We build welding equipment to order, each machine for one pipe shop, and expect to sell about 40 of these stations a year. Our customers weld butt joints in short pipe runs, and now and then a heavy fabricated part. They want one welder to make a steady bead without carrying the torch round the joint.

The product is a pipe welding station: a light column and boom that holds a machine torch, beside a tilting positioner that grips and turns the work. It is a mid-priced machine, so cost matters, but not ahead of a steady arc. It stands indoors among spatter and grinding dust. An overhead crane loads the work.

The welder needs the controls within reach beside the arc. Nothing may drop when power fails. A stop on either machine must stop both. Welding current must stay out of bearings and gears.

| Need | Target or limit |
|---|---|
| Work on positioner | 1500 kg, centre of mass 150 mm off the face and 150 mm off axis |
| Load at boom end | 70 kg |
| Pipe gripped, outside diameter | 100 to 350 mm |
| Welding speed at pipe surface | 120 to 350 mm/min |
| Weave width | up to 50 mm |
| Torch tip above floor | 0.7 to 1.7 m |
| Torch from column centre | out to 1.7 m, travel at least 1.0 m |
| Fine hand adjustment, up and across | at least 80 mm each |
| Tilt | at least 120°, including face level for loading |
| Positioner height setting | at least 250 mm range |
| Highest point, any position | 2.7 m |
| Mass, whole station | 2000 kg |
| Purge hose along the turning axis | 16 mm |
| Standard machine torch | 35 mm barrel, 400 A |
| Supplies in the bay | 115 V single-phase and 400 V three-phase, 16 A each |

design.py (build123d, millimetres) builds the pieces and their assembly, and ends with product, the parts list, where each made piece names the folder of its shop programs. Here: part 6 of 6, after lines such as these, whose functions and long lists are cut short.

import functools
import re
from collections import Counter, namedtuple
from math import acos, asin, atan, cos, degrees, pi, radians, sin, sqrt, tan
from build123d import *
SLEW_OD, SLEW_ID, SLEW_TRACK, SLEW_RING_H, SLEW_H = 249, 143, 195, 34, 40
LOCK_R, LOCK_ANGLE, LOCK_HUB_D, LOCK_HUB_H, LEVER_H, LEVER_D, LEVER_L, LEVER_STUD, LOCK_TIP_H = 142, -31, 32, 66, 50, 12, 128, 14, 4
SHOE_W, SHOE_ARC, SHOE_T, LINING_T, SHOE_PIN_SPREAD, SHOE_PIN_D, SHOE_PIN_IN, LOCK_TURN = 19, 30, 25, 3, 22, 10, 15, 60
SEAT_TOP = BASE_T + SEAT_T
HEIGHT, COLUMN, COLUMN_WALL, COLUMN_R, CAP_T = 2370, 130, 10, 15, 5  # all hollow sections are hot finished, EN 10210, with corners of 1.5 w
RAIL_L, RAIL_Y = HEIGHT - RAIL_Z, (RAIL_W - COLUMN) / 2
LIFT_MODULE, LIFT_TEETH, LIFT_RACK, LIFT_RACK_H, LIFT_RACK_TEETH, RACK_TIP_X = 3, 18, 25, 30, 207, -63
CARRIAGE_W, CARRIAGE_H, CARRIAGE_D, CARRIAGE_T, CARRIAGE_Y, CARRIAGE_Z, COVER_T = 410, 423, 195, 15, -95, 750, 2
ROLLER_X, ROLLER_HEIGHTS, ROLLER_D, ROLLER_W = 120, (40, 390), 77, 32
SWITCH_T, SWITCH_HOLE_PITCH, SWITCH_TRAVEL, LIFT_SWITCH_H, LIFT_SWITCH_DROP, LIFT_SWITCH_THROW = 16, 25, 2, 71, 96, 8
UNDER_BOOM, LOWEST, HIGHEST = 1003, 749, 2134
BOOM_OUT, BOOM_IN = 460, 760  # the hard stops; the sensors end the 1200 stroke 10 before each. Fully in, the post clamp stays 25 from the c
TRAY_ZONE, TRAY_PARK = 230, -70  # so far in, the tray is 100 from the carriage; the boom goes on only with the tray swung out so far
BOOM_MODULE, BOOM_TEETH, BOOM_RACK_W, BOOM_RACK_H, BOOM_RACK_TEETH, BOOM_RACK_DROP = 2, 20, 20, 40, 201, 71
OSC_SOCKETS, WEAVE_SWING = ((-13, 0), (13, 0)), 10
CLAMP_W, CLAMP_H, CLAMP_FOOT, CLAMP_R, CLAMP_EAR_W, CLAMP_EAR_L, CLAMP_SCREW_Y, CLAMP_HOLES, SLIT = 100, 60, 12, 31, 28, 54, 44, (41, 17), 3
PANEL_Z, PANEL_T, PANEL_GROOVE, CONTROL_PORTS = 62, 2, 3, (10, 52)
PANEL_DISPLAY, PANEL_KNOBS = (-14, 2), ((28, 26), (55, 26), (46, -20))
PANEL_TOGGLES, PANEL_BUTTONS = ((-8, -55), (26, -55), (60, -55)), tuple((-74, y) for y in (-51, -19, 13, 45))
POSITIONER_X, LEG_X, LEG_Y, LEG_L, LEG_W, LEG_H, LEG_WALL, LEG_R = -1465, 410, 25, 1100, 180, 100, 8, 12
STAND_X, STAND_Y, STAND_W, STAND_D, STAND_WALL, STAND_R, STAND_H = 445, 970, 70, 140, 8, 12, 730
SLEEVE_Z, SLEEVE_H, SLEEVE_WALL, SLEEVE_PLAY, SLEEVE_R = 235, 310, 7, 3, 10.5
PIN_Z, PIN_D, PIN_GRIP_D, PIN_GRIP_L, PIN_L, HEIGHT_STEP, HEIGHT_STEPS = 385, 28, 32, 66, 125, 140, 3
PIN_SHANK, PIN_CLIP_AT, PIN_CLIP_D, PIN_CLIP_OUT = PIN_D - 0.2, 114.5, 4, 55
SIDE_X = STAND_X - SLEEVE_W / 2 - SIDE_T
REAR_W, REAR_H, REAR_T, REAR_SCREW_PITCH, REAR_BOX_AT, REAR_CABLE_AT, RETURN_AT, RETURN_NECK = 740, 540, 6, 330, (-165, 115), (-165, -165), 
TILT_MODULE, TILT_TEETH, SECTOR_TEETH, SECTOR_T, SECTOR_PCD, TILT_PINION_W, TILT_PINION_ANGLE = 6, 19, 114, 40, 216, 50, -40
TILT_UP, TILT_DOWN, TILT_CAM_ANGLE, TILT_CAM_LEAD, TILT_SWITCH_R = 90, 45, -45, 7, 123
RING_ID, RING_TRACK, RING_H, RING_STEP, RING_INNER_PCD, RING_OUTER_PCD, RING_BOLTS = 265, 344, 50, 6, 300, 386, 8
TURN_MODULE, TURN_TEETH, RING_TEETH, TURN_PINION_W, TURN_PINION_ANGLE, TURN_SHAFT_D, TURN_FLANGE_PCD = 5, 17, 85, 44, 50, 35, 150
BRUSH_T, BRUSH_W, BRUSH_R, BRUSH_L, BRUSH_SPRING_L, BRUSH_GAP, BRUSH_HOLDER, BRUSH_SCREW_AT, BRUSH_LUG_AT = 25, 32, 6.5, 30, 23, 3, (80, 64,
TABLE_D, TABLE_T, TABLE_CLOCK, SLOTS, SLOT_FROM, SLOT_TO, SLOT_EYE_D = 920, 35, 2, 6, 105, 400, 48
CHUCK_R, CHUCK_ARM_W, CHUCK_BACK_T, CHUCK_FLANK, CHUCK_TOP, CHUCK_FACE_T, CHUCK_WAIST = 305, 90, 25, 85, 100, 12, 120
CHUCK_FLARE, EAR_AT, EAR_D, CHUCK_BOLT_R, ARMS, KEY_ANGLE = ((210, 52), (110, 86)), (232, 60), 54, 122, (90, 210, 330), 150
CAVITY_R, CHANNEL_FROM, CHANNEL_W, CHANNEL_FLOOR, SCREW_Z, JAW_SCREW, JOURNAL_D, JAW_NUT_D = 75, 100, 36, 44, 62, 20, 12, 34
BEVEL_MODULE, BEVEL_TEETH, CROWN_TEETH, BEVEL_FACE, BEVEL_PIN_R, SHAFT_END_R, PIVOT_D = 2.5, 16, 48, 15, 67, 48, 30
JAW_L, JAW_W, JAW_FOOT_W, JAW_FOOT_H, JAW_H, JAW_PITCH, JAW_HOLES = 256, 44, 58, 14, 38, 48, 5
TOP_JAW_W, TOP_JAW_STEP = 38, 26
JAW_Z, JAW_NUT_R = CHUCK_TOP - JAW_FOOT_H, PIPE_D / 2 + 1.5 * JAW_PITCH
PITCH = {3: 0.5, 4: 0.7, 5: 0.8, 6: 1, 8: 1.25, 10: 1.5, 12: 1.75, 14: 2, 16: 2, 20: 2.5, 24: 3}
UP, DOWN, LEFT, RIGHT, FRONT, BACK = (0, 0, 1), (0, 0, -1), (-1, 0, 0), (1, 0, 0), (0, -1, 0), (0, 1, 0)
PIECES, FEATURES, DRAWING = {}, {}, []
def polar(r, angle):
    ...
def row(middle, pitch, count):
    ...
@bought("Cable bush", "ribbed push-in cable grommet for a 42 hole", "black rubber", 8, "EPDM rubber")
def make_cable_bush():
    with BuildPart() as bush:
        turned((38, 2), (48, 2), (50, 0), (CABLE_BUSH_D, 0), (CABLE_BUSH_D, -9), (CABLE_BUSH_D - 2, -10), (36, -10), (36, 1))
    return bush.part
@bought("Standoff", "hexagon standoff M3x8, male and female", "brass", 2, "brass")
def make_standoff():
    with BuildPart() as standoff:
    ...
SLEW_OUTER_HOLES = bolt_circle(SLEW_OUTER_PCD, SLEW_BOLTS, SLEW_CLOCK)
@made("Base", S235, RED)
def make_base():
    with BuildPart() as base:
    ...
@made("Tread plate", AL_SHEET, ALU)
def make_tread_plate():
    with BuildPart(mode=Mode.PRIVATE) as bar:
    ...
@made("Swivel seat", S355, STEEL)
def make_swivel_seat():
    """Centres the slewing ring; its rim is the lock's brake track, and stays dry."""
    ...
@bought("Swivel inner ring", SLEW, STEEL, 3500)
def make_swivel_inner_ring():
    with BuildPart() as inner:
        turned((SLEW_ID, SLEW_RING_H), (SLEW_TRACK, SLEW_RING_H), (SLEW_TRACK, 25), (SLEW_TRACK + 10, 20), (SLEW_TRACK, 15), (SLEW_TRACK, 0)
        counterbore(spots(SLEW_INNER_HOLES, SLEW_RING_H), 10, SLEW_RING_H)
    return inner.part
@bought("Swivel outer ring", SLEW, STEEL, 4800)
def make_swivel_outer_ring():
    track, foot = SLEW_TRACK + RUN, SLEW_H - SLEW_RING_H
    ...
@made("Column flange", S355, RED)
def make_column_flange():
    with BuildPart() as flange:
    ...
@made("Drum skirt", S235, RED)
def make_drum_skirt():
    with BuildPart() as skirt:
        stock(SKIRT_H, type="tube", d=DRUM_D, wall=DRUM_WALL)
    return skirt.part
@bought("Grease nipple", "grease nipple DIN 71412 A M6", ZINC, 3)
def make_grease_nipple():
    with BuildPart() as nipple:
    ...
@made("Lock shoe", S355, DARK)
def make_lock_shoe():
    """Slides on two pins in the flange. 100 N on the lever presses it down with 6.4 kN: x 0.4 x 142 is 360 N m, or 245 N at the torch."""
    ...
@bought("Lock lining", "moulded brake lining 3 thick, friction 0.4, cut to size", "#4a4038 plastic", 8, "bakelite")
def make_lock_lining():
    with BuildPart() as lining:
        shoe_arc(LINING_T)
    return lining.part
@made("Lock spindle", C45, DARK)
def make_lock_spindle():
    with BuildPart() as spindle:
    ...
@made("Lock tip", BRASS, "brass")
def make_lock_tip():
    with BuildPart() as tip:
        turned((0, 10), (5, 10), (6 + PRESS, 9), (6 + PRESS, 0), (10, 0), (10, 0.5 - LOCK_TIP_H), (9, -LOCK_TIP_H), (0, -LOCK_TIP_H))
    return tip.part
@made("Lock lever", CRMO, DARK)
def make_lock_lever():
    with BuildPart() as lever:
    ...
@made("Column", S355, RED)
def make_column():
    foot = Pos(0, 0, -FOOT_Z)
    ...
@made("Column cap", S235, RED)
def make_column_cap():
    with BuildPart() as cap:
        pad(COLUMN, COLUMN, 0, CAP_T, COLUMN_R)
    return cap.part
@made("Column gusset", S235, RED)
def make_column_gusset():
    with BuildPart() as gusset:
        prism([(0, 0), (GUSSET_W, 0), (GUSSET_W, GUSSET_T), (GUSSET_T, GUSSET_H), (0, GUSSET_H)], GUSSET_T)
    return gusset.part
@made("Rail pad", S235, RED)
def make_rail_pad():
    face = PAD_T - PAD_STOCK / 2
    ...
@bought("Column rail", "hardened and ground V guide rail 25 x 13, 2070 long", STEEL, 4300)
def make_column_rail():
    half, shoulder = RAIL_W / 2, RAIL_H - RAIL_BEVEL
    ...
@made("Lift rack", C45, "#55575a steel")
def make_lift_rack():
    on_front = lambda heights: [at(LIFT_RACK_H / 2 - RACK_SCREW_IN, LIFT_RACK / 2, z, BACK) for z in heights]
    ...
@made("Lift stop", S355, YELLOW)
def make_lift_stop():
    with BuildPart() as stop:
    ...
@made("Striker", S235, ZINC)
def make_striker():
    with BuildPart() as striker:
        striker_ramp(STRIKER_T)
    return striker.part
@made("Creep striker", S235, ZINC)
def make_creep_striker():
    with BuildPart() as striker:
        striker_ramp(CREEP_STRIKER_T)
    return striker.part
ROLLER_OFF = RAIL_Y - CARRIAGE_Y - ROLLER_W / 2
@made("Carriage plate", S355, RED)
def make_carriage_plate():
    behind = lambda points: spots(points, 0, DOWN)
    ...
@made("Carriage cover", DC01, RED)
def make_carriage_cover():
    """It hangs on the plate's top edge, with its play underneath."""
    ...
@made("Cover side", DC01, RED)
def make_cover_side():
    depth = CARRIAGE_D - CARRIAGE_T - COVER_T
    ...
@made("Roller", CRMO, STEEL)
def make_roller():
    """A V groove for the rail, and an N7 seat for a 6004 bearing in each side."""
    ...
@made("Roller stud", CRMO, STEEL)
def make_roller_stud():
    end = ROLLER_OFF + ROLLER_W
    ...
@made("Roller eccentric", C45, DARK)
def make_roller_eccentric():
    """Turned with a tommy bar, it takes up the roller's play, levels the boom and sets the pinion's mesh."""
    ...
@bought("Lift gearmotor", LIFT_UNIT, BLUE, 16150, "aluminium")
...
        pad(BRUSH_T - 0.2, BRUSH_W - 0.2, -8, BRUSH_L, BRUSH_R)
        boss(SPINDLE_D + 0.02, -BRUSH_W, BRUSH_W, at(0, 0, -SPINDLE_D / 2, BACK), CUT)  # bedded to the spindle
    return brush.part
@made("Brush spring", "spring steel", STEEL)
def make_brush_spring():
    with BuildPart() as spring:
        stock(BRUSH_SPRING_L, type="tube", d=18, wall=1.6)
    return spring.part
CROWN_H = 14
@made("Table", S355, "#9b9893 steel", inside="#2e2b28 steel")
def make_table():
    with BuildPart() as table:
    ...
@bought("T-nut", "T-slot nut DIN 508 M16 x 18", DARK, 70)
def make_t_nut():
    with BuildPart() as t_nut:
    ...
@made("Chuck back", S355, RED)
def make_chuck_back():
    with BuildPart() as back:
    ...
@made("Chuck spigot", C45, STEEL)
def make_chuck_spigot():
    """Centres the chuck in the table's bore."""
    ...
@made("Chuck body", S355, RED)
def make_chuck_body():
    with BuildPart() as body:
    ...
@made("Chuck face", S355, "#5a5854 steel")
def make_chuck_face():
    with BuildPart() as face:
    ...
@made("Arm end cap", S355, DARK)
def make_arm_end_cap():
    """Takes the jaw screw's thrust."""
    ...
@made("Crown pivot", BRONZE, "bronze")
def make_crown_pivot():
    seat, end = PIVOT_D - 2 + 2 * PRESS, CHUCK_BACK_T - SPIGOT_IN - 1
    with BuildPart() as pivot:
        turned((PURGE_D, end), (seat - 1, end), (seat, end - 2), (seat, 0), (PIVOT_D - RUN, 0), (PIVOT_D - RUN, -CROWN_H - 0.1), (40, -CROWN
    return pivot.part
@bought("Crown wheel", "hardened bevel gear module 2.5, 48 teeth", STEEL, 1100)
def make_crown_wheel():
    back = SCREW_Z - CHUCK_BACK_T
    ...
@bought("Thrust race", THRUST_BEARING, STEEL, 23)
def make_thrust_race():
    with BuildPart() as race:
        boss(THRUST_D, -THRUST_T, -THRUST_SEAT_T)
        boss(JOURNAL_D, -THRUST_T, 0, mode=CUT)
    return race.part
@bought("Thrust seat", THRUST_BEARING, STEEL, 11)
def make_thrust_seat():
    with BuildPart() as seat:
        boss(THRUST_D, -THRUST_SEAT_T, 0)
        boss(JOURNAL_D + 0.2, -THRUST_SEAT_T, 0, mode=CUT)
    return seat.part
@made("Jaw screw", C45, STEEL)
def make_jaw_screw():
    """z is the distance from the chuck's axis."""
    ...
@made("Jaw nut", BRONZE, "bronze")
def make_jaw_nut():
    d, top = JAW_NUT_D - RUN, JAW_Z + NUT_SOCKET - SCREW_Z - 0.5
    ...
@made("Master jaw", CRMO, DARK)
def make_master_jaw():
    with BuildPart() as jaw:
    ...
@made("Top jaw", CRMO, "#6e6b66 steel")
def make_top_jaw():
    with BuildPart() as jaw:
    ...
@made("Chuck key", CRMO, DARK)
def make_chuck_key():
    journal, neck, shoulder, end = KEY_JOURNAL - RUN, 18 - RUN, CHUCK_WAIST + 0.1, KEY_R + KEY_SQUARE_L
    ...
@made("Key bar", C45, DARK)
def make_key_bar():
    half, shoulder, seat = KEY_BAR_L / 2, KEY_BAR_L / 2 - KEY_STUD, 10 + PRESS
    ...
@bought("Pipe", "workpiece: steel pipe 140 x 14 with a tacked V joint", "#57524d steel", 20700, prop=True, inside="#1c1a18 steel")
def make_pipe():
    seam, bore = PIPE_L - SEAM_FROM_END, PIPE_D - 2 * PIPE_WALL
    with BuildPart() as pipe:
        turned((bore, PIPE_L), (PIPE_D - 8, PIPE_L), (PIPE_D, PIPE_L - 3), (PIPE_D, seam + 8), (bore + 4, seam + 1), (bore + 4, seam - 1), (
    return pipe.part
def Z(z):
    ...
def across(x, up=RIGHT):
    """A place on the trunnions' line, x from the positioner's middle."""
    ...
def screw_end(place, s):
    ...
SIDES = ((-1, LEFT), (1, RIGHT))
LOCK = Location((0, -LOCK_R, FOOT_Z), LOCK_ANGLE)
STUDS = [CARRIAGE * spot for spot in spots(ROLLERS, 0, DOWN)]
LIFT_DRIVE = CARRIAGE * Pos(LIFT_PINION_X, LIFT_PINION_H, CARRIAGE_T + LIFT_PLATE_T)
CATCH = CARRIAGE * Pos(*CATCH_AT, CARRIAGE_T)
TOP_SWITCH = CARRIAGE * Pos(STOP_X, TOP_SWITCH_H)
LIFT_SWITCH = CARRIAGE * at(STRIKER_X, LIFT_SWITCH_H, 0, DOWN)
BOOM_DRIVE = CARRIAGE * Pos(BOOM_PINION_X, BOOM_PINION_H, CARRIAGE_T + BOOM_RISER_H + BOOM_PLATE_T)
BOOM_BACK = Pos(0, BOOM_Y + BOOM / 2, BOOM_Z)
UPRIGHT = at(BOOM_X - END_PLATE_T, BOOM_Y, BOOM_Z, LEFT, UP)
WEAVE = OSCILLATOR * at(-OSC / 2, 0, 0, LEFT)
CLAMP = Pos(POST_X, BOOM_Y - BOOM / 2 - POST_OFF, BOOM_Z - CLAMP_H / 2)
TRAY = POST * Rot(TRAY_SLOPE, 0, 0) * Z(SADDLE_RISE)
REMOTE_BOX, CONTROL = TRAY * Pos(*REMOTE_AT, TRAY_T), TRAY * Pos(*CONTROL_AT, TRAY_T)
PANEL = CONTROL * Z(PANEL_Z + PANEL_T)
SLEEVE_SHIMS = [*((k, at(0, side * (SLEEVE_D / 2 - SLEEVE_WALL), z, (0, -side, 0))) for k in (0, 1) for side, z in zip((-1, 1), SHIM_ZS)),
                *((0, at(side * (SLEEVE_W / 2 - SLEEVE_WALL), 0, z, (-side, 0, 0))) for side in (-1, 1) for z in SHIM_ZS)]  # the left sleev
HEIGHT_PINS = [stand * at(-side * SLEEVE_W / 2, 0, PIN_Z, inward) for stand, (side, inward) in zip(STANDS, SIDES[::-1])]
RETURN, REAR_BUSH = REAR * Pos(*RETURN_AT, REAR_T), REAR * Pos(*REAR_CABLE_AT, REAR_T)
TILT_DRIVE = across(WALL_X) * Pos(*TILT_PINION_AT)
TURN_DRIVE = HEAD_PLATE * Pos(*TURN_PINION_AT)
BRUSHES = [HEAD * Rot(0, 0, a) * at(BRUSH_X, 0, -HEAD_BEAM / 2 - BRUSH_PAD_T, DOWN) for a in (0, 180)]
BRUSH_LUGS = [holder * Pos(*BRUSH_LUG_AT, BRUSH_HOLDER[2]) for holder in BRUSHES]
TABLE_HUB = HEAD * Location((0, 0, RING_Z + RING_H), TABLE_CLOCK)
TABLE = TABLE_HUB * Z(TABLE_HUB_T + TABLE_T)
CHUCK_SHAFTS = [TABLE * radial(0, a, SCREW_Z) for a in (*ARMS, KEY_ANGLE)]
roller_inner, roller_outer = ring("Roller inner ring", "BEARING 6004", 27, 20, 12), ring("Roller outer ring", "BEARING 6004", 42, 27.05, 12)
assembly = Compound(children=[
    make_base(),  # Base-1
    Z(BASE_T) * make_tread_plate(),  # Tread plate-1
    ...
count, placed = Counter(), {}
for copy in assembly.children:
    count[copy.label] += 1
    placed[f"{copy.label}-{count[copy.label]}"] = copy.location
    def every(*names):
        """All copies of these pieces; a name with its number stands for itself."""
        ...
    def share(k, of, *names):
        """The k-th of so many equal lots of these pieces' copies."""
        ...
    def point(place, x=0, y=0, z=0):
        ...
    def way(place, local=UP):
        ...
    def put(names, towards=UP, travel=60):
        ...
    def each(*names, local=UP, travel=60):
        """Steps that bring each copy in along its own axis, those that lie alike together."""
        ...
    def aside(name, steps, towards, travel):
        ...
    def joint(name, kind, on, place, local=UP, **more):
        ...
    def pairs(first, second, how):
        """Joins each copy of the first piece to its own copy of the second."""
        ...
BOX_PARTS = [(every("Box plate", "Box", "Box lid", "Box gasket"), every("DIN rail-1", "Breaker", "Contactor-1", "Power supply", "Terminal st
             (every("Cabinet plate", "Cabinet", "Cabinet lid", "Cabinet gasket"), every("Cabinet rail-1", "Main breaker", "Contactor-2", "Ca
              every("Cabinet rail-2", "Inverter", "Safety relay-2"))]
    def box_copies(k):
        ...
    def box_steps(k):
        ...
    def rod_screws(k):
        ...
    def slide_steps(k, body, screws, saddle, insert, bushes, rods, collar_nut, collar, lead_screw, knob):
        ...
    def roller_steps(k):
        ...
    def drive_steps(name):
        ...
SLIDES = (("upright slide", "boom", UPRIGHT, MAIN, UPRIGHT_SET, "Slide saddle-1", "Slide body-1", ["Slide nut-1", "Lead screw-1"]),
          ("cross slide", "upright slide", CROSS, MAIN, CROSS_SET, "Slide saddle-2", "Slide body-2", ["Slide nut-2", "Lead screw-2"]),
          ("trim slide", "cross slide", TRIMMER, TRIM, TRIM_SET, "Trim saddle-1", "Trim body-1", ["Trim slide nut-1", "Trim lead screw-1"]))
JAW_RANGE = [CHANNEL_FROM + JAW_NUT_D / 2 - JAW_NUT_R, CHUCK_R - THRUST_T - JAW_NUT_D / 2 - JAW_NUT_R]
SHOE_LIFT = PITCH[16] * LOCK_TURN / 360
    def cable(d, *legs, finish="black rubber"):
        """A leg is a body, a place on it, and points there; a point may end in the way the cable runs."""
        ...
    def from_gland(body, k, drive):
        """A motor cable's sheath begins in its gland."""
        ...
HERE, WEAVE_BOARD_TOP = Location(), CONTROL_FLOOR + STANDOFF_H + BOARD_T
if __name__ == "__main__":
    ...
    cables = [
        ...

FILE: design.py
        *(cable(2, ("tray", PANEL, (x + tag, y, -PANEL_T - (6 if (x, y) == PANEL_DISPLAY else 14), DOWN)), ("tray", CONTROL, (plug_x + 2.5 * pin, plug_y, WEAVE_BOARD_TOP, DOWN)),
                finish="black plastic" if pin == pins[-1] else "grey plastic")
          for plug_x, plug_y, lot, wiring in (
              (20, 22, [PANEL_DISPLAY], [(0, 2, 3, 1)]),  # display to J8: 5 V, clock, data and return
              (38, 22, PANEL_KNOBS, [(0, k, 4) for k in (1, 2, 3)]),  # dials to J5: 5 V, wiper and return
              (33, -21, PANEL_TOGGLES, [(k, k + 1, 6) for k in (0, 2, 4)]),  # toggles to J6: both throws and the common
              (-18, 22, PANEL_BUTTONS, [(k, 4) for k in range(4)]))  # push buttons to J7: contact and return
          for (x, y), pins in zip(lot, wiring) for tag, pin in zip(row(0, 2.5, len(pins)), pins)),
        cable(9, from_gland("body", 1, 1), ("body", REAR_BUSH, (7, 0, 8, DOWN), (7, 0, -16, DOWN)), ("body", HERE, (-1325, 1075, 305), (-1375, 1070, 450), (-1430, 985, 502), (-1500, 956, 498, LEFT))),  # tilt cable
        cable(5, ("body", HERE, (-1500, 928, 503, RIGHT), (-1200, 900, 560), (-1098, 780, 680)), ("body", across(SIDE_X) * TILT_SWITCHES[0], (0, -10, -SWITCH_T / 2, BACK))),  # upper tilt switch
        cable(5, ("body", HERE, (-1500, 928, 492, RIGHT), (-1200, 880, 530), (-1110, 740, 520), (-1094, 580, 525, FRONT), (-1094, 420, 560), (-1093, 326, 603)), ("body", across(SIDE_X) * TILT_SWITCHES[1], (0, -10, -SWITCH_T / 2, BACK))),  # lower tilt switch
        cable(9, from_gland("body", 1, 0), ("body", REAR_BUSH, (-7, 0, 8, DOWN), (-7, 0, -16, DOWN)), ("body", HERE, (-1270, 1055, 305), (-1240, 1000, 540), (-1250, 900, 600), (-1290, 740, 480)),
              ("head", HERE, (-1370, 620, 640), (-1430, 560, 880), (-1511, 540, 934, LEFT))),  # rotation cable
        *(cable(8, ("head", holder, (BRUSH_L - BRUSH_GAP, 0, BRUSH_HOLDER[2] / 2, RIGHT), (BRUSH_HOLDER[0] + 6, 0, BRUSH_HOLDER[2] / 2, RIGHT), (BRUSH_HOLDER[0] + 24, 9, 36),
                    (BRUSH_LUG_AT[0] + 11, BRUSH_LUG_AT[1], BRUSH_HOLDER[2] + 4.5, LEFT)), finish="copper") for holder in BRUSHES),  # brush braids
        *(cable(12, ("head", lug, (0, 11, 7, BACK)), ("head", HERE, *slack), ("body", HERE, (x, 740, 350, BACK), (x - 30, 940, 565, BACK)), ("body", RETURN, (tag, 0, -REAR_T - 14, UP)))
          for lug, slack, x, tag in zip(BRUSH_LUGS, ([(-1385, 575, 660), (-1450, 620, 590)], [(-1550, 580, 745), (-1535, 625, 700), (-1520, 635, 600)]), (-1493, -1509), (-7, 7))),  # return leads, 35 mm2 each
    ]

    product = {
        "name": "Pipe welding station: column and boom with tilting positioner",
        "yearly": 40,
        "pieces": PIECES,
        "bodies": {
            "floor": every("Base", "Leg"),
            "column": [*every("Swivel outer ring", "Column flange", "Drum skirt", "Shoe pin", "Flange bolt", "Grease nipple-1", "Grease nipple-2", "Column", "Column cap", "Column gusset", "Rail pad", "Column rail",
                              "Rail screw", "Lift rack", "Rack screw", "Rack dowel", "Lift stop", "Stop screw", "Striker", "Creep striker", "Striker screw"), *box_copies(0)],
            "lock": every("Lock spindle", "Lock tip", "Lock lever", "Lock ball"),
            "lock shoe": every("Lock shoe", "Lock lining"),
            "carriage": every("Carriage plate", "Carriage cover", "Cover side", "Cover screw", "Roller stud", "Roller inner ring", "Roller washer", "Roller screw", "Roller eccentric", "Stud nut", "Buffer bolt", "Buffer nut",
                              "Lift motor plate", "Lift gearmotor", "Lift flange screw", "Lift plate screw", "Fall catch", "Catch screw", "Cable reel", "Reel screw", "Cable arm", "Cable arm screw", "Loop grip",
                              "Lift switch", "Lift switch screw", "Boom sensor", "Carriage terminals", "Terminal screw", "Boom motor riser", "Boom motor plate", "Boom gearmotor",
                              "Boom flange screw", "Riser screw", "Guide block", "Block screw", "Gland-5", "Gland-6", "Gland-7",
                              "Carriage earth washer", "Carriage earth screw", "Lift pinion guard", "Lift guard screw", "Top switch", "Top switch screw"),
            **{f"roller {k + 1}": share(k, 4, "Roller", "Roller outer ring") for k in range(4)},
            "lift pinion": every("Lift output", "Lift key", "Lift pinion", "Lift set screw"),
            "lift limit": every("Lift switch lever"),
            "top limit": every("Top switch plunger"),
            "catch": every("Catch pinion"),
            "boom pinion": every("Boom output", "Boom key", "Boom pinion", "Boom set screw"),
            "boom": [*every("Boom", "Boom cap", "Boom end plate", "Guide strip", "Guide rail", "Guide screw", "Boom rack", "Boom rack screw", "Boom stop", "Boom stop screw", "Boom junction", "Junction screw",
                            "Zone flag", "Flag screw", "Tray sensor", "Tray sensor screw",
                            "Hose hook", "Hook spacer", "Hook screw", "Hook nut", "Hook knob", "Post clamp", "Clamp foot screw", "Clamp screw"), *share(0, 2, "Slide body", "Slide screw", "Slide rod"), *rod_screws(0)],
            "upright slide": [*share(0, 2, "Slide saddle", "Slide nut", "Slide bush"), *share(1, 2, "Slide body", "Slide screw", "Slide rod"), *rod_screws(1)],
            "upright slide knob": share(0, 2, "Slide collar", "Lead screw", "Collar nut", "Slide knob"),
            "cross slide": every(*share(1, 2, "Slide saddle", "Slide nut", "Slide bush"), "Head hub", "Hub screw", "Insulator", "Insulator washer", "Insulator screw", "Head adaptor", "Adaptor screw", "Trim body", "Trim screw", "Trim rod", *rod_screws(2),
                                 "Pointer block", "Pointer rod", "Pointer knob", *rod_screws(3)),
            "cross slide knob": share(1, 2, "Slide collar", "Lead screw", "Collar nut", "Slide knob"),
            "trim slide": every("Trim saddle", "Trim slide nut", "Trim bush", "Oscillator housing", "Housing screw", "Oscillator cap", "Oscillator foot", "Cap screw", "Oscillator socket", "Weave gearmotor", "Weave outer ring", "Bearing cap", "Bearing cap screw"),
            "trim slide knob": every("Trim collar", "Trim lead screw", "Trim nut", "Trim knob"),
            "torch": every("Weave output", "Weave shaft", "Weave clip", "Weave inner ring", "Torch arm", "Arm set screw", "Torch arm screw", "Torch clamp", "Torch knob", "Torch handle", "Torch neck", "Gas nozzle",
                           "Guide holder", "Wire guide", "Holder knob"),
            "tray": [*every("Post", "Post collar", "Collar pin", "Tray arm", "Cable bush-1", "Cable bush-2", "Tray saddle", "Tray", "Tray screw", "Foot screw", "Remote case", "Remote bezel", "Remote keypad", "Remote display", "Remote knob", "Remote key", "Remote guard",
                            "Control case", "Control end", "Socket end", "End screw", "Control panel", "Weave display", "Display screw", "Dial", "Toggle", "Push button", "Panel nut", "Control socket",
                            "Socket nut", "Control handle", "Handle screw", "Weave board", "Gland-8"), *share(2, 3, "Standoff", "Board screw")],
            "body": [*every("Sleeve", "Sleeve shim", "Tilt stop", "Lifting lug", "Jam bolt", "Left side plate", "Right side plate", "Chuck rating plate", "Body beam", "Drive wall", "Rear plate", "Rear screw", "Cable bush-3", "Return socket", "Return nut",
                            "Tilt gearmotor", "Tilt flange screw", "Tilt pinion guard", "Tilt guard nut", "Tilt guard screw", "Tilt bush",
                            "Bush screw", "Trunnion", "Trunnion shim", "Trunnion screw", "Grease nipple-3", "Grease nipple-4", "Tilt switch", "Tilt switch screw"), *box_copies(1)],
            **{f"tilt limit {k}": [f"Tilt switch plunger-{k}"] for k in (1, 2)},
            "left pin": ["Height pin-1"],
            "right pin": ["Height pin-2"],
            "left clip": ["Height pin clip-1"],
            "right clip": ["Height pin clip-2"],
            "tilt pinion": every("Tilt output", "Tilt pinion", "Tilt shaft", "Tilt key", "Tilt washer", "Tilt end bolt"),
            "head": every("Head beam", "Head cheek", "Trunnion boss", "Trunnion bush", "Tilt striker", "Sector", "Sector screw", "Sector dowel", "Tilt stop pin", "Head plate", "Rotation gearmotor", "Rotation flange screw", "Table inner ring",
                          "Ring screw", "Gear guard", "Drive hood", "Pinion shield", "Pinion apron", "Guard screw", "Brush pad", "Brush sleeve", "Brush holder", "Brush", "Brush spring", "Brush screw", "Brush lug", "Lug bolt"),
            "rotation pinion": every("Rotation output", "Rotation key", "Rotation pinion", "Rotation washer", "Rotation end bolt"),

            "table": every("Table gear ring", "Table hub", "Table hub screw", "Earth spindle", "Spindle screw", "Table", "Table screw", "T-nut", "Chuck bolt", "Chuck back", "Chuck body", "Back screw",
                           "Chuck face", "Face screw", "Chuck spigot", "Crown pivot", "Thrust seat", "Arm end cap", "End cap screw"),
            "crown wheel": every("Crown wheel"),
            "chuck key": every("Chuck key", "Key bar", "Key ball", "Key pinion", "Key pin"),
            **{f"jaw screw {k}": [f"Jaw screw-{k}", f"Bevel pinion-{k}", f"Pinion pin-{k}", f"Thrust race-{k}"] for k in (1, 2, 3)},
            **{f"jaw {k + 1}": share(k, 3, "Jaw nut", "Master jaw", "Top jaw", "Top jaw screw") for k in range(3)},
            "pipe": every("Pipe"),
        },
        "joins": [  # screws and nuts on drives, rollers, slides and knobs are also set with threadlocker
            *(join for first, second in (
                ("Column", "Column flange"), ("Drum skirt", "Column flange"), ("Column cap", "Column"), ("Column gusset", "Column"), ("Column gusset", "Column flange"), ("Rail pad", "Column"),
                ("Cover side", "Carriage cover"), ("Boom cap", "Boom"), ("Boom end plate", "Boom"), ("Guide strip", "Boom"), ("Post", "Tray arm"), ("Tray saddle", "Tray arm"),
                ("Cross member", "Leg-1"), ("Cross member", "Leg-2"), ("Stand", "Leg"), ("Stand cap", "Stand"), ("Stand gusset", "Stand"), ("Stand gusset", "Leg"),
                ("Sleeve-1", "Left side plate"), ("Sleeve-2", "Right side plate"), ("Lifting lug", "Sleeve"), ("Body beam", "Left side plate"), ("Body beam", "Right side plate"), ("Body beam", "Drive wall"),
                ("Tilt stop", "Left side plate"), ("Trunnion boss", "Head cheek"), ("Head cheek", "Head beam"), ("Head plate", "Head beam")) for join in pairs(first, second, "weld")),  # MAG fillets; rail pads and guide strip are stitched, 100 in 200; no bead is drawn
            *([shim, f"Sleeve-{k + 1}", "weld"] for shim, (k, _) in zip(every("Sleeve shim"), SLEEVE_SHIMS)),
            *(join for first, second in (
                ("Lock tip", "Lock spindle"), ("Rack dowel", "Lift rack"), ("Roller outer ring", "Roller"), ("Weave inner ring", "Weave shaft"),
                ("Cable bush-1", "Tray arm"), ("Cable bush-2", "Tray arm"), ("Cable bush-3", "Rear plate"), ("Tilt guard nut", "Tilt pinion guard"),
                ("Trunnion bush", "Trunnion boss"), ("Crown pivot", "Chuck back"), ("Pinion pin", "Bevel pinion"), ("Key bar", "Chuck key"),
                ("Shoe pin", "Column flange"), ("Collar pin", "Post"), ("Slide bush", "Slide saddle"), ("Trim bush", "Trim saddle"),
                ("Sector dowel", "Sector"), ("Tilt stop pin", "Sector"), ("Chuck spigot", "Chuck back"), ("Key pin", "Key pinion"), ("Filter fan", "Cabinet"), ("Air outlet", "Cabinet"),
                ("Remote knob", "Remote case"), ("Remote guard", "Remote case")) for join in pairs(first, second, "press")),
            *(join for first, second in (("Remote bezel", "Remote case"), ("Remote keypad", "Remote case"), ("Remote display", "Remote keypad"), ("Remote key", "Remote keypad"))
              for join in pairs(first, second, "glue")),  # a self-adhesive membrane front
            *pairs("Slide nut", "Slide saddle", "glue"), *pairs("Trim slide nut", "Trim saddle", "glue"),  # retaining compound
            ["Lock lining-1", "Lock shoe-1", "glue"], ["Chuck rating plate-1", "Right side plate-1", "glue"], ["Box gasket-1", "Box lid-1", "glue"], ["Cabinet gasket-1", "Cabinet lid-1", "glue"],
            *pairs("Pendant magnet", "Pendant", "glue"), ["Pendant magnet-1", "Column-1", "magnet"], ["Pendant magnet-2", "Rear plate-1", "magnet"],
            ["Torch clamp-1", "Torch handle-1", "clamp"],
            *([c, case, "press"] for k, ((_, case, *_), *_) in enumerate(BOX_PARTS) for c in share(k, 2, "Clinch nut")),
            *([stud, sheet, "press"] for k, ((_, *sheets), *_) in enumerate(BOX_PARTS) for stud, sheet in zip(share(k, 2, "Earth stud"), sheets)),
            *([unit, rail, "clamp"] for _, *rails in BOX_PARTS for rail, *units in rails for unit in units),  # each unit snaps on, and its spring clip grips the rail
        ],
        "joints": [
            joint("swivel", "hinge", "floor", Z(SEAT_TOP + SLEW_H / 2), moves="column", holds_by=["Lock lining-1", "Swivel seat-1"], after={"lock": LOCK_TURN, "lift": 900}),
            joint("lock", "screw", "column", LOCK, pitch=PITCH[16], range=[0, LOCK_TURN]),  # a sixth of a turn frees the swivel; no stop ends the lever's swing there
            joint("lock shoe", "slide", "column", Pos(0, -LOCK_R, SEAT_TOP + SHOE_T), range=[0, SHOE_LIFT], after={"lock": LOCK_TURN}),
            joint("lift", "slide", "column", Pos(0, RAIL_Y, CARRIAGE_Z + CARRIAGE_H / 2), moves="carriage", range=[LOWEST - UNDER_BOOM, HIGHEST - UNDER_BOOM]),
            joint("lift pinion", "hinge", "carriage", LIFT_DRIVE),
            *(joint(f"roller {k + 1}", "hinge", "carriage", stud * Z(ROLLER_OFF + ROLLER_W / 2)) for k, stud in enumerate(STUDS)),
            joint("lift limit", "hinge", "carriage", LIFT_SWITCH * LEVER_PIVOT, range=[0, 10]),
            joint("top limit", "slide", "carriage", TOP_SWITCH * SWITCH_NOSE * Z(-10), DOWN, range=[0, 3 * SWITCH_TRAVEL]),
            joint("catch", "hinge", "carriage", CATCH),
            joint("boom", "slide", "carriage", BOOM_BACK, LEFT, range=[-BOOM_IN, BOOM_OUT], after={"tray": TRAY_PARK}),  # Boom sensor-3 and the Tray sensor enforce this order
            joint("boom pinion", "hinge", "carriage", BOOM_DRIVE),
            joint("tray", "hinge", "boom", CLAMP * Z(CLAMP_H / 2), range=[-145, 0], holds_by=["Post clamp-1", "Post-1"]),
            *(j for name, on, place, s, now, *_ in SLIDES for ends in [[-s.travel / 2 - now, s.travel / 2 - now]] for j in (
                joint(name, "slide", on, place * Pos(now, 0, s.axis), RIGHT, range=ends, after={"lift": 150}),
                joint(f"{name} knob", "hinge", on, screw_end(place, s), range=[-360 * end / PITCH[s.screw] for end in ends[::-1]], after={"lift": 150}))),
            joint("weave", "hinge", "trim slide", WEAVE, moves="torch", range=[-WEAVE_SWING, WEAVE_SWING]),
            joint("height", "slide", "floor", Pos(POSITIONER_X, STAND_Y, PIN_Z), moves="body", range=[0, LEG_H + STAND_H - SLEEVE_Z], comes_out=True,  # lifted by crane and pinned at three heights; the Jam bolts are slackened first
                  holds_by=["Height pin-1", "Stand-1"], after={"left clip": PIN_CLIP_OUT, "right clip": PIN_CLIP_OUT, "left pin": -PIN_L, "right pin": -PIN_L, "lift": 900}),
            *(j for side, pin in zip(("left", "right"), HEIGHT_PINS) for j in (
                joint(f"{side} pin", "slide", "body", pin, range=[-PIN_L, 0], comes_out=True, after={f"{side} clip": PIN_CLIP_OUT}),
                joint(f"{side} clip", "slide", "body", pin * Z(PIN_CLIP_AT), BACK, range=[0, PIN_CLIP_OUT], comes_out=True))),  # pulled out of the seated pin by hand; it doesn't travel with the pin
            joint("tilt", "hinge", "body", across(0), moves="head", range=[-TILT_UP, TILT_DOWN], after={"lift": 900}),
            joint("tilt pinion", "hinge", "body", TILT_DRIVE),
            *(joint(f"tilt limit {k}", "slide", "body", across(SIDE_X) * switch * SWITCH_NOSE * Z(-10), DOWN, range=[0, 2 * SWITCH_TRAVEL]) for k, switch in enumerate(TILT_SWITCHES, 1)),
            joint("rotation", "hinge", "head", TABLE_HUB * Z(-RING_H / 2), moves="table"),
            joint("rotation pinion", "hinge", "head", TURN_DRIVE),
            joint("chuck key", "hinge", "table", CHUCK_SHAFTS[3] * Z(CHANNEL_FROM), range=[-360 * end / PITCH[JAW_SCREW] for end in JAW_RANGE[::-1]]),
            joint("crown wheel", "hinge", "table", TABLE * Z(CHUCK_BACK_T + CROWN_H / 2)),
            *(j for k, shaft in enumerate(CHUCK_SHAFTS[:3], 1) for j in (
                joint(f"jaw screw {k}", "hinge", "table", shaft * Z(CHANNEL_FROM)), joint(f"jaw {k}", "slide", "table", shaft * Z(JAW_NUT_R), range=JAW_RANGE))),
            joint("pipe", "slide", "table", TABLE * Z(JAW_Z + JAW_H), range=[0, 3 * TOP_JAW_STEP], loose=True),  # the three jaws grip it until the chuck key opens them
        ],
        "stops": [
            {"joint": "lock", "at": 0, "between": ["Lock tip-1", "Lock shoe-1"]},
            {"joint": "lock shoe", "at": 0, "between": ["Lock lining-1", "Swivel seat-1"]},
            {"joint": "lock shoe", "at": SHOE_LIFT, "between": ["Lock shoe-1", "Lock tip-1"]},
            {"joint": "boom", "at": -BOOM_IN, "between": ["Boom stop-1", "Guide block-1"]},
            {"joint": "boom", "at": BOOM_OUT, "between": ["Boom stop-2", "Guide block-3"]},
            *({"joint": name, "at": end * s.travel / 2 - now, "between": [saddle, body]} for name, _, _, s, now, saddle, body, _ in SLIDES for end in (-1, 1)),
            *({"joint": f"jaw {k}", "at": end, "between": [f"Jaw nut-{k}", stop]} for k in (1, 2, 3) for end, stop in zip(JAW_RANGE, ("Chuck body-1", f"Thrust race-{k}"))),
            *({"joint": name, "at": 0, "between": [f"Height pin-{k}", f"Sleeve-{k}"]} for k, name in enumerate(("left pin", "right pin"), 1)),
        ],
        "couples": [
            *({"follows": name, "drive": "lift", "ratio": -degrees(2 / (LIFT_MODULE * LIFT_TEETH)), "between": [gear, "Lift rack-1"]} for name, gear in (("lift pinion", "Lift pinion-1"), ("catch", "Catch pinion-1"))),
            {"follows": "boom pinion", "drive": "boom", "ratio": degrees(2 / (BOOM_MODULE * BOOM_TEETH)), "between": ["Boom pinion-1", "Boom rack-1"]},
            *({"follows": f"roller {k + 1}", "drive": "lift", "friction": True, "between": [f"Roller-{k + 1}", f"Column rail-{k % 2 + 1}"]} for k in range(4)),
            {"follows": "tilt pinion", "drive": "tilt", "ratio": -SECTOR_TEETH / TILT_TEETH, "between": ["Tilt pinion-1", "Sector-1"]},
            {"follows": "rotation pinion", "drive": "rotation", "ratio": -RING_TEETH / TURN_TEETH, "between": ["Rotation pinion-1", "Table gear ring-1"]},
            *({"follows": name, "drive": f"{name} knob", "ratio": -PITCH[s.screw] / 360, "between": pair} for name, _, _, s, *_, pair in SLIDES),
            {"follows": "crown wheel", "drive": "chuck key", "ratio": BEVEL_TEETH / CROWN_TEETH, "between": ["Crown wheel-1", "Key pinion-1"]},
            *({"follows": f"jaw screw {k}", "drive": "crown wheel", "ratio": CROWN_TEETH / BEVEL_TEETH, "between": [f"Bevel pinion-{k}", "Crown wheel-1"]} for k in (1, 2, 3)),
            *({"follows": f"jaw {k}", "drive": f"jaw screw {k}", "ratio": -PITCH[JAW_SCREW] / 360, "between": [f"Jaw nut-{k}", f"Jaw screw-{k}"]} for k in (1, 2, 3)),
        ],
        "followers": [
            {"joint": "top limit", "between": ["Top switch plunger-1", "Lift stop-2"], "toward": -1},
            {"joint": "lift limit", "between": ["Lift switch lever-1", "Striker-1", "Creep striker-1"], "toward": -1},
            *({"joint": f"tilt limit {k}", "between": [f"Tilt switch plunger-{k}", "Tilt striker-1"], "toward": -1} for k in (1, 2)),
        ],
        "bends": [[f"Height pin clip-{k}", f"Height pin-{k}"] for k in (1, 2)],
        "drives": [
            {"joint": "lift", "by": ["Lift gearmotor-1", "Lift output-1"], "rated": 4400, "peak": 4600, "speed": 15, "brake": True},  # the reducer's 120 N m on a 27 mm radius; the drive's current limit sets the peak
            {"joint": "boom", "by": ["Boom gearmotor-1", "Boom output-1"], "rated": 500, "peak": 900, "speed": 31},  # 0.21 N m x 120 x 0.4 on a 20 mm radius; the worm locks itself
            {"joint": "weave", "by": ["Weave gearmotor-1", "Weave output-1"], "rated": 4, "peak": 4.2, "speed": 18},  # 0.4 N m x 30 x 0.35, 355 cm/min at the arc; the worm locks itself
            {"joint": "tilt", "by": ["Tilt gearmotor-1", "Tilt output-1"], "rated": 7900, "peak": 9500, "speed": 2.3, "brake": True},  # the reducer's 1400 N m (the motor gives 7.5 x 600 x 0.33 = 1485) x 6 x 0.95
            {"joint": "rotation", "by": ["Rotation gearmotor-1", "Rotation output-1"], "rated": 2500, "peak": 3800, "speed": 8.4, "brake": True},  # 5.1 N m x 1000 x 0.5; the rated load puts 2.2 N m at most on the 10 N m brake
        ],
        "tools": [
            {"on": "Boom end plate-1", "at": point(UPRIGHT), "payload_kg": 70},
            {"on": "Table-1", "at": point(TABLE, x=150, z=150), "payload_kg": 1500},  # the rated load, 150 off the face and 150 off the axis
        ],
        "cables": cables,
        "order": [
            put("Base"), put("Tread plate"), *each("Tread screw"), put("Swivel seat"), put(["Swivel inner ring", "Swivel outer ring"]), *each("Seat screw", travel=90),
            *aside("lock shoe", [put("Lock shoe"), put("Lock lining", DOWN)], UP, 60),
            *aside("column", [put("Column flange"), put("Column"), put("Drum skirt", DOWN), put("Column gusset"), *each("Rail pad", local=RIGHT), put("Column cap"),
                              *each("Column rail", local=RIGHT), *each("Rail screw"), put("Lift rack", FRONT), *each("Rack screw"), put("Rack dowel", FRONT),
                              *each("Grease nipple-1", "Grease nipple-2", "Shoe pin")], UP, 100),
            *({"put": [c], "path": [[0, 0, 60], [round(2 * x), round(2 * y), 0]]} for c, (x, y) in zip(every("Flange bolt"), SLEW_OUTER_HOLES)),
            put("Lift stop-1", FRONT), *each("Stop screw-1", "Stop screw-2"),
            *aside("lock", [put("Lock spindle"), put("Lock tip", DOWN)], UP, 80), *each("Lock lever"), *each("Lock ball"),
            *aside("carriage", [
                put("Carriage plate"), put("Guide block", FRONT), *each("Block screw"), put("Lift pinion guard", BACK), *each("Lift guard screw", "Carriage earth washer"), *each("Carriage earth screw"),
                *each("Roller eccentric"), *(step for k in range(4) for step in roller_steps(k)), *each("Stud nut"),
                *each("Boom sensor", "Gland-5", "Gland-6", "Gland-7"), put(["Cable reel", "Cable arm"], BACK), *each("Reel screw", "Cable arm screw"), *each("Loop grip", travel=20),
                put(["Top switch", "Top switch plunger"], BACK), *each("Top switch screw"),
                put("Carriage terminals", FRONT), *each("Terminal screw"), put(["Lift switch", "Lift switch lever"], BACK), *each("Lift switch screw")], UP, HEIGHT - CARRIAGE_Z + 100),
            put(["Striker", "Creep striker"], FRONT), *each("Striker screw"),
            put(["Fall catch", "Catch pinion"], FRONT), *each("Catch screw"),
            *aside("lift drive", drive_steps("Lift"), FRONT, 80), *each("Lift plate screw"), put("Lift stop-2", FRONT), *each("Stop screw-3", "Stop screw-4"),
            *aside("boom", [put("Boom"), put("Boom cap", RIGHT), put("Boom end plate", LEFT), put("Guide strip", BACK), put(["Guide rail", "Boom rack", "Boom junction"], BACK), put("Boom stop-1", BACK),
                            *each("Guide screw", "Boom rack screw", "Junction screw", "Boom stop screw-1", "Boom stop screw-2"), put("Zone flag", BACK), *each("Flag screw")], LEFT, 820),
            put("Boom stop-2", BACK), *each("Boom stop screw-3", "Boom stop screw-4"),
            put("Boom motor riser", FRONT, 200), *aside("boom drive", drive_steps("Boom"), FRONT, 200), *each("Riser screw", travel=200),
            *aside("cover", [put("Carriage cover"), put("Cover side", BACK, 200)], FRONT, 220), *each("Cover screw"),
            *aside("buffer", [put("Buffer bolt"), put("Buffer nut")], DOWN, 40),
            put("Hook spacer", LEFT), *aside("hook", [put("Hook knob"), put("Hook nut-1", DOWN), put("Hose hook", DOWN), put("Hook nut-2", DOWN, 20)], LEFT, 60), *each("Hook screw"),
            *(step for k in (0, 1) for step in slide_steps(k, f"Slide body-{k + 1}", share(k, 2, "Slide screw"), f"Slide saddle-{k + 1}", f"Slide nut-{k + 1}", share(k, 2, "Slide bush"), share(k, 2, "Slide rod"),
                                                           *share(k, 2, "Collar nut", "Slide collar", "Lead screw", "Slide knob"))),
            put("Head hub", LEFT), *each("Hub screw"), put("Insulator", LEFT), *each("Insulator washer"), *each("Insulator screw"), put("Head adaptor", LEFT), *each("Adaptor screw"),
            *slide_steps(2, "Trim body-1", ["Trim screw"], "Trim saddle", "Trim slide nut", ["Trim bush"], "Trim rod", "Trim nut", "Trim collar", "Trim lead screw", "Trim knob"),
            *aside("pointer", [put("Pointer block"), put("Pointer rod", LEFT), *each(*rod_screws(3))], FRONT, 40), *each("Pointer knob"),
            put("Oscillator housing", LEFT), *each("Housing screw", travel=80), put(["Weave gearmotor", "Weave output"], DOWN, 120),
            *aside("weave bearing", [put("Bearing cap"), put(["Weave inner ring", "Weave outer ring"], RIGHT), put("Weave shaft", LEFT), *each("Weave clip", local=LEFT)], LEFT, 40), *each("Bearing cap screw"),
            *each("Oscillator cap", "Oscillator foot"), *each("Cap screw", "Oscillator socket"),
            *aside("torch", [put(["Torch handle", "Torch neck"]), *each("Torch clamp", travel=200), put("Torch arm", RIGHT), *each("Torch arm screw"), *each("Torch knob"),
                             put("Guide holder", DOWN, 150), put("Gas nozzle", DOWN), put("Wire guide", DOWN, 100), *each("Holder knob")], LEFT, 40), *each("Arm set screw"),
            put(["Post clamp", "Tray sensor"], FRONT), *each("Clamp foot screw", "Tray sensor screw"),
            *aside("tray", [
                put("Tray arm"), put("Post"), put("Tray saddle", way(TRAY)), *each("Tray"), *each("Tray screw", "Cable bush-1", "Cable bush-2"),
                put(["Remote case", "Remote bezel", "Remote keypad", "Remote display", "Remote knob", "Remote key", "Remote guard"], way(TRAY)),
                *aside("weave control", [
                    put("Control case"), *each("Control handle"), *each("Handle screw", travel=30), *each("Gland-8"),
                    *each(*share(2, 3, "Standoff"), travel=80), *each("Weave board", travel=80), *each(*share(2, 3, "Board screw"), travel=80),
                    *aside("panel", [put("Control panel"), *each("Weave display", local=DOWN), *each("Display screw", "Dial", "Toggle", "Push button"), *each("Panel nut", local=DOWN)], way(CONTROL, RIGHT), 220),
                    *aside("socket end", [put("Socket end"), *each("Control socket"), *each("Socket nut", local=DOWN)], way(CONTROL, LEFT), 40),
                    *each("Control end"), *each("End screw")], way(TRAY), 100),
                *each("Foot screw")], DOWN, 300),
            put("Post collar", UP, 200), *each("Collar pin", "Clamp screw"), *box_steps(0),
            *aside("positioner", [
                put("Leg-1"), put("Cross member", RIGHT), put("Leg-2", RIGHT), put("Stand"), put("Stand gusset"), put("Stand cap"),
                *aside("body", [put("Left side plate"), put("Tilt stop", RIGHT), put("Body beam", RIGHT), put("Drive wall", FRONT), put("Right side plate", RIGHT), put("Sleeve-1", LEFT), put("Sleeve-2", RIGHT),
                                put(every("Sleeve shim")[::2], DOWN), put(every("Sleeve shim")[1::2]), put("Lifting lug", FRONT)], UP, 750),
                *each("Height pin", local=DOWN, travel=140), put("Height pin clip"), *each("Jam bolt"),
                {"put": every("Tilt gearmotor", "Tilt output"), "path": [[-10, 0, 0], [0, 560, 0]]}, *each("Tilt flange screw"),
                {"group": "tilt guard", "steps": [put("Tilt pinion guard"), *each("Tilt guard nut", travel=10)]},
                {"put": ["@tilt guard"], "path": [[0, *polar(run, TILT_PINION_ANGLE + a)] for run, a in ((130, 0), (145, -90), (800, 180))]}, *each("Tilt guard screw", travel=30),
                put("Tilt pinion", [0, *polar(-1, TILT_PINION_ANGLE)], 500),
                *aside("tilt shaft", [put("Tilt shaft"), *each("Tilt key", local=RIGHT)], LEFT, 250), *each("Tilt washer"), *each("Tilt end bolt", travel=90),
                put("Tilt bush", LEFT), *each("Bush screw"), put(["Tilt switch", "Tilt switch plunger"], LEFT), *each("Tilt switch screw"),
                *aside("head", [
                    put("Head beam"), *(step for k, (_, out) in enumerate(SIDES, 1) for step in aside(f"cheek {k}", [put(f"Head cheek-{k}"), put(f"Trunnion boss-{k}", out)], out, 40)),
                    put("Head plate", FRONT), *each("Trunnion bush", local=DOWN, travel=80), put("Sector", LEFT, 100), *each("Sector dowel", "Sector screw", "Tilt stop pin", "Tilt striker", travel=80),
                    put(["Rotation gearmotor", "Rotation output"], BACK, 150), *each("Rotation flange screw"), *each("Rotation key", local=RIGHT, travel=10), put("Rotation pinion", FRONT, 80),
                    *each("Rotation washer"), *each("Rotation end bolt"),
                    put(["Table inner ring", "Table gear ring"], FRONT), *each("Ring screw", travel=80), put("Gear guard", FRONT, 100), put("Drive hood", UP, 140), *each("Pinion shield", "Pinion apron", travel=10), *each("Guard screw", travel=30),
                    *aside("table hub", [put("Table hub"), put("Earth spindle", BACK), *each("Spindle screw")], FRONT, 280), *each("Table hub screw", "Brush pad"),
                    *(step for k, holder in enumerate(BRUSHES, 1) for step in aside(
                        f"brush {k}", [put(f"Brush holder-{k}"), put(f"Brush spring-{k}", way(holder, LEFT)), put(f"Brush-{k}", way(holder, LEFT))], way(holder, RIGHT), 60)),
                    *each("Brush sleeve"), *each("Brush screw", "Brush lug", travel=70), *each("Lug bolt")], [0, *polar(1, TILT_PINION_ANGLE + 180)], 700),
                put("Trunnion shim", UP, 130), *each("Trunnion", local=DOWN, travel=100), *each("Trunnion screw", "Grease nipple-3", "Grease nipple-4"), put("Chuck rating plate", RIGHT),
                *aside("rear", [put("Rear plate"), *each("Cable bush-3", "Return socket"), *each("Return nut", local=DOWN)], BACK, 60),
                *each("Rear screw"), *box_steps(1), put("Table", FRONT), *each("Table screw"),
                *({"put": [c], "path": [way(placed[c], (SLOT_TO - CHUCK_BOLT_R, 0, 0)), [0, -40, 0]]} for c in every("T-nut")),
                *aside("chuck", [
                    put("Chuck back"), put("Chuck spigot", BACK), put("Crown wheel", FRONT), put("Crown pivot", FRONT), put("Chuck body", FRONT), *each("Back screw"), put(["Bevel pinion", "Key pinion"], FRONT, 80),
                    *(step for k, shaft in enumerate(CHUCK_SHAFTS[:3], 1) for step in aside(f"jaw screw {k}", [put(f"Jaw screw-{k}"), put(f"Jaw nut-{k}", way(shaft), 230)], way(shaft), 300)),
                    *aside("chuck key", [put("Chuck key"), *each("Key bar"), *each("Key ball")], way(CHUCK_SHAFTS[3]), 100), put(["Pinion pin", "Key pin"], FRONT, 80),
                    *(put([f"Thrust race-{k}", f"Thrust seat-{k}"], way(shaft)) for k, shaft in enumerate(CHUCK_SHAFTS[:3], 1)),
                    *each("Arm end cap"), *each("End cap screw"), put("Master jaw", FRONT), put("Chuck face", FRONT), *each("Face screw"), put("Top jaw", FRONT), *each("Top jaw screw", travel=80)], FRONT, 60),
                *each("Chuck bolt", travel=130), put("Pipe", FRONT, 80)], BACK, 900),
        ],
        "show": [
            *({"move": {"rotation": 45 * k, "weave": (-1) ** k * WEAVE_SWING / 2 * (k < 8)}, "seconds": 0.3, "steady": True} for k in range(1, 9)),  # one pass round the joint
            {"move": {"lift": 900, "lock": LOCK_TURN}, "seconds": 1},
            {"move": {"swivel": 40, "boom": BOOM_OUT - 20, "tilt": -TILT_UP}, "seconds": 1.3},  # clear, and table flat for the crane
            {"move": {"swivel": 0, "boom": 0, "tilt": 0}, "seconds": 1.3},
            {"move": {"lift": 0, "lock": 0}, "seconds": 1},
        ],
        "tolerances": {"together": [["Column", "Lift rack"], ["Head cheek", "Sector"]]},  # the dowel holes are reamed through both pieces once these are set and screwed down
        "spec": {"grams": 1620000, "size": [None, None, HEIGHT]},
        "stands": False,
        "mounted": every("Base", "Leg"),  # both machines are anchored to the floor
    }
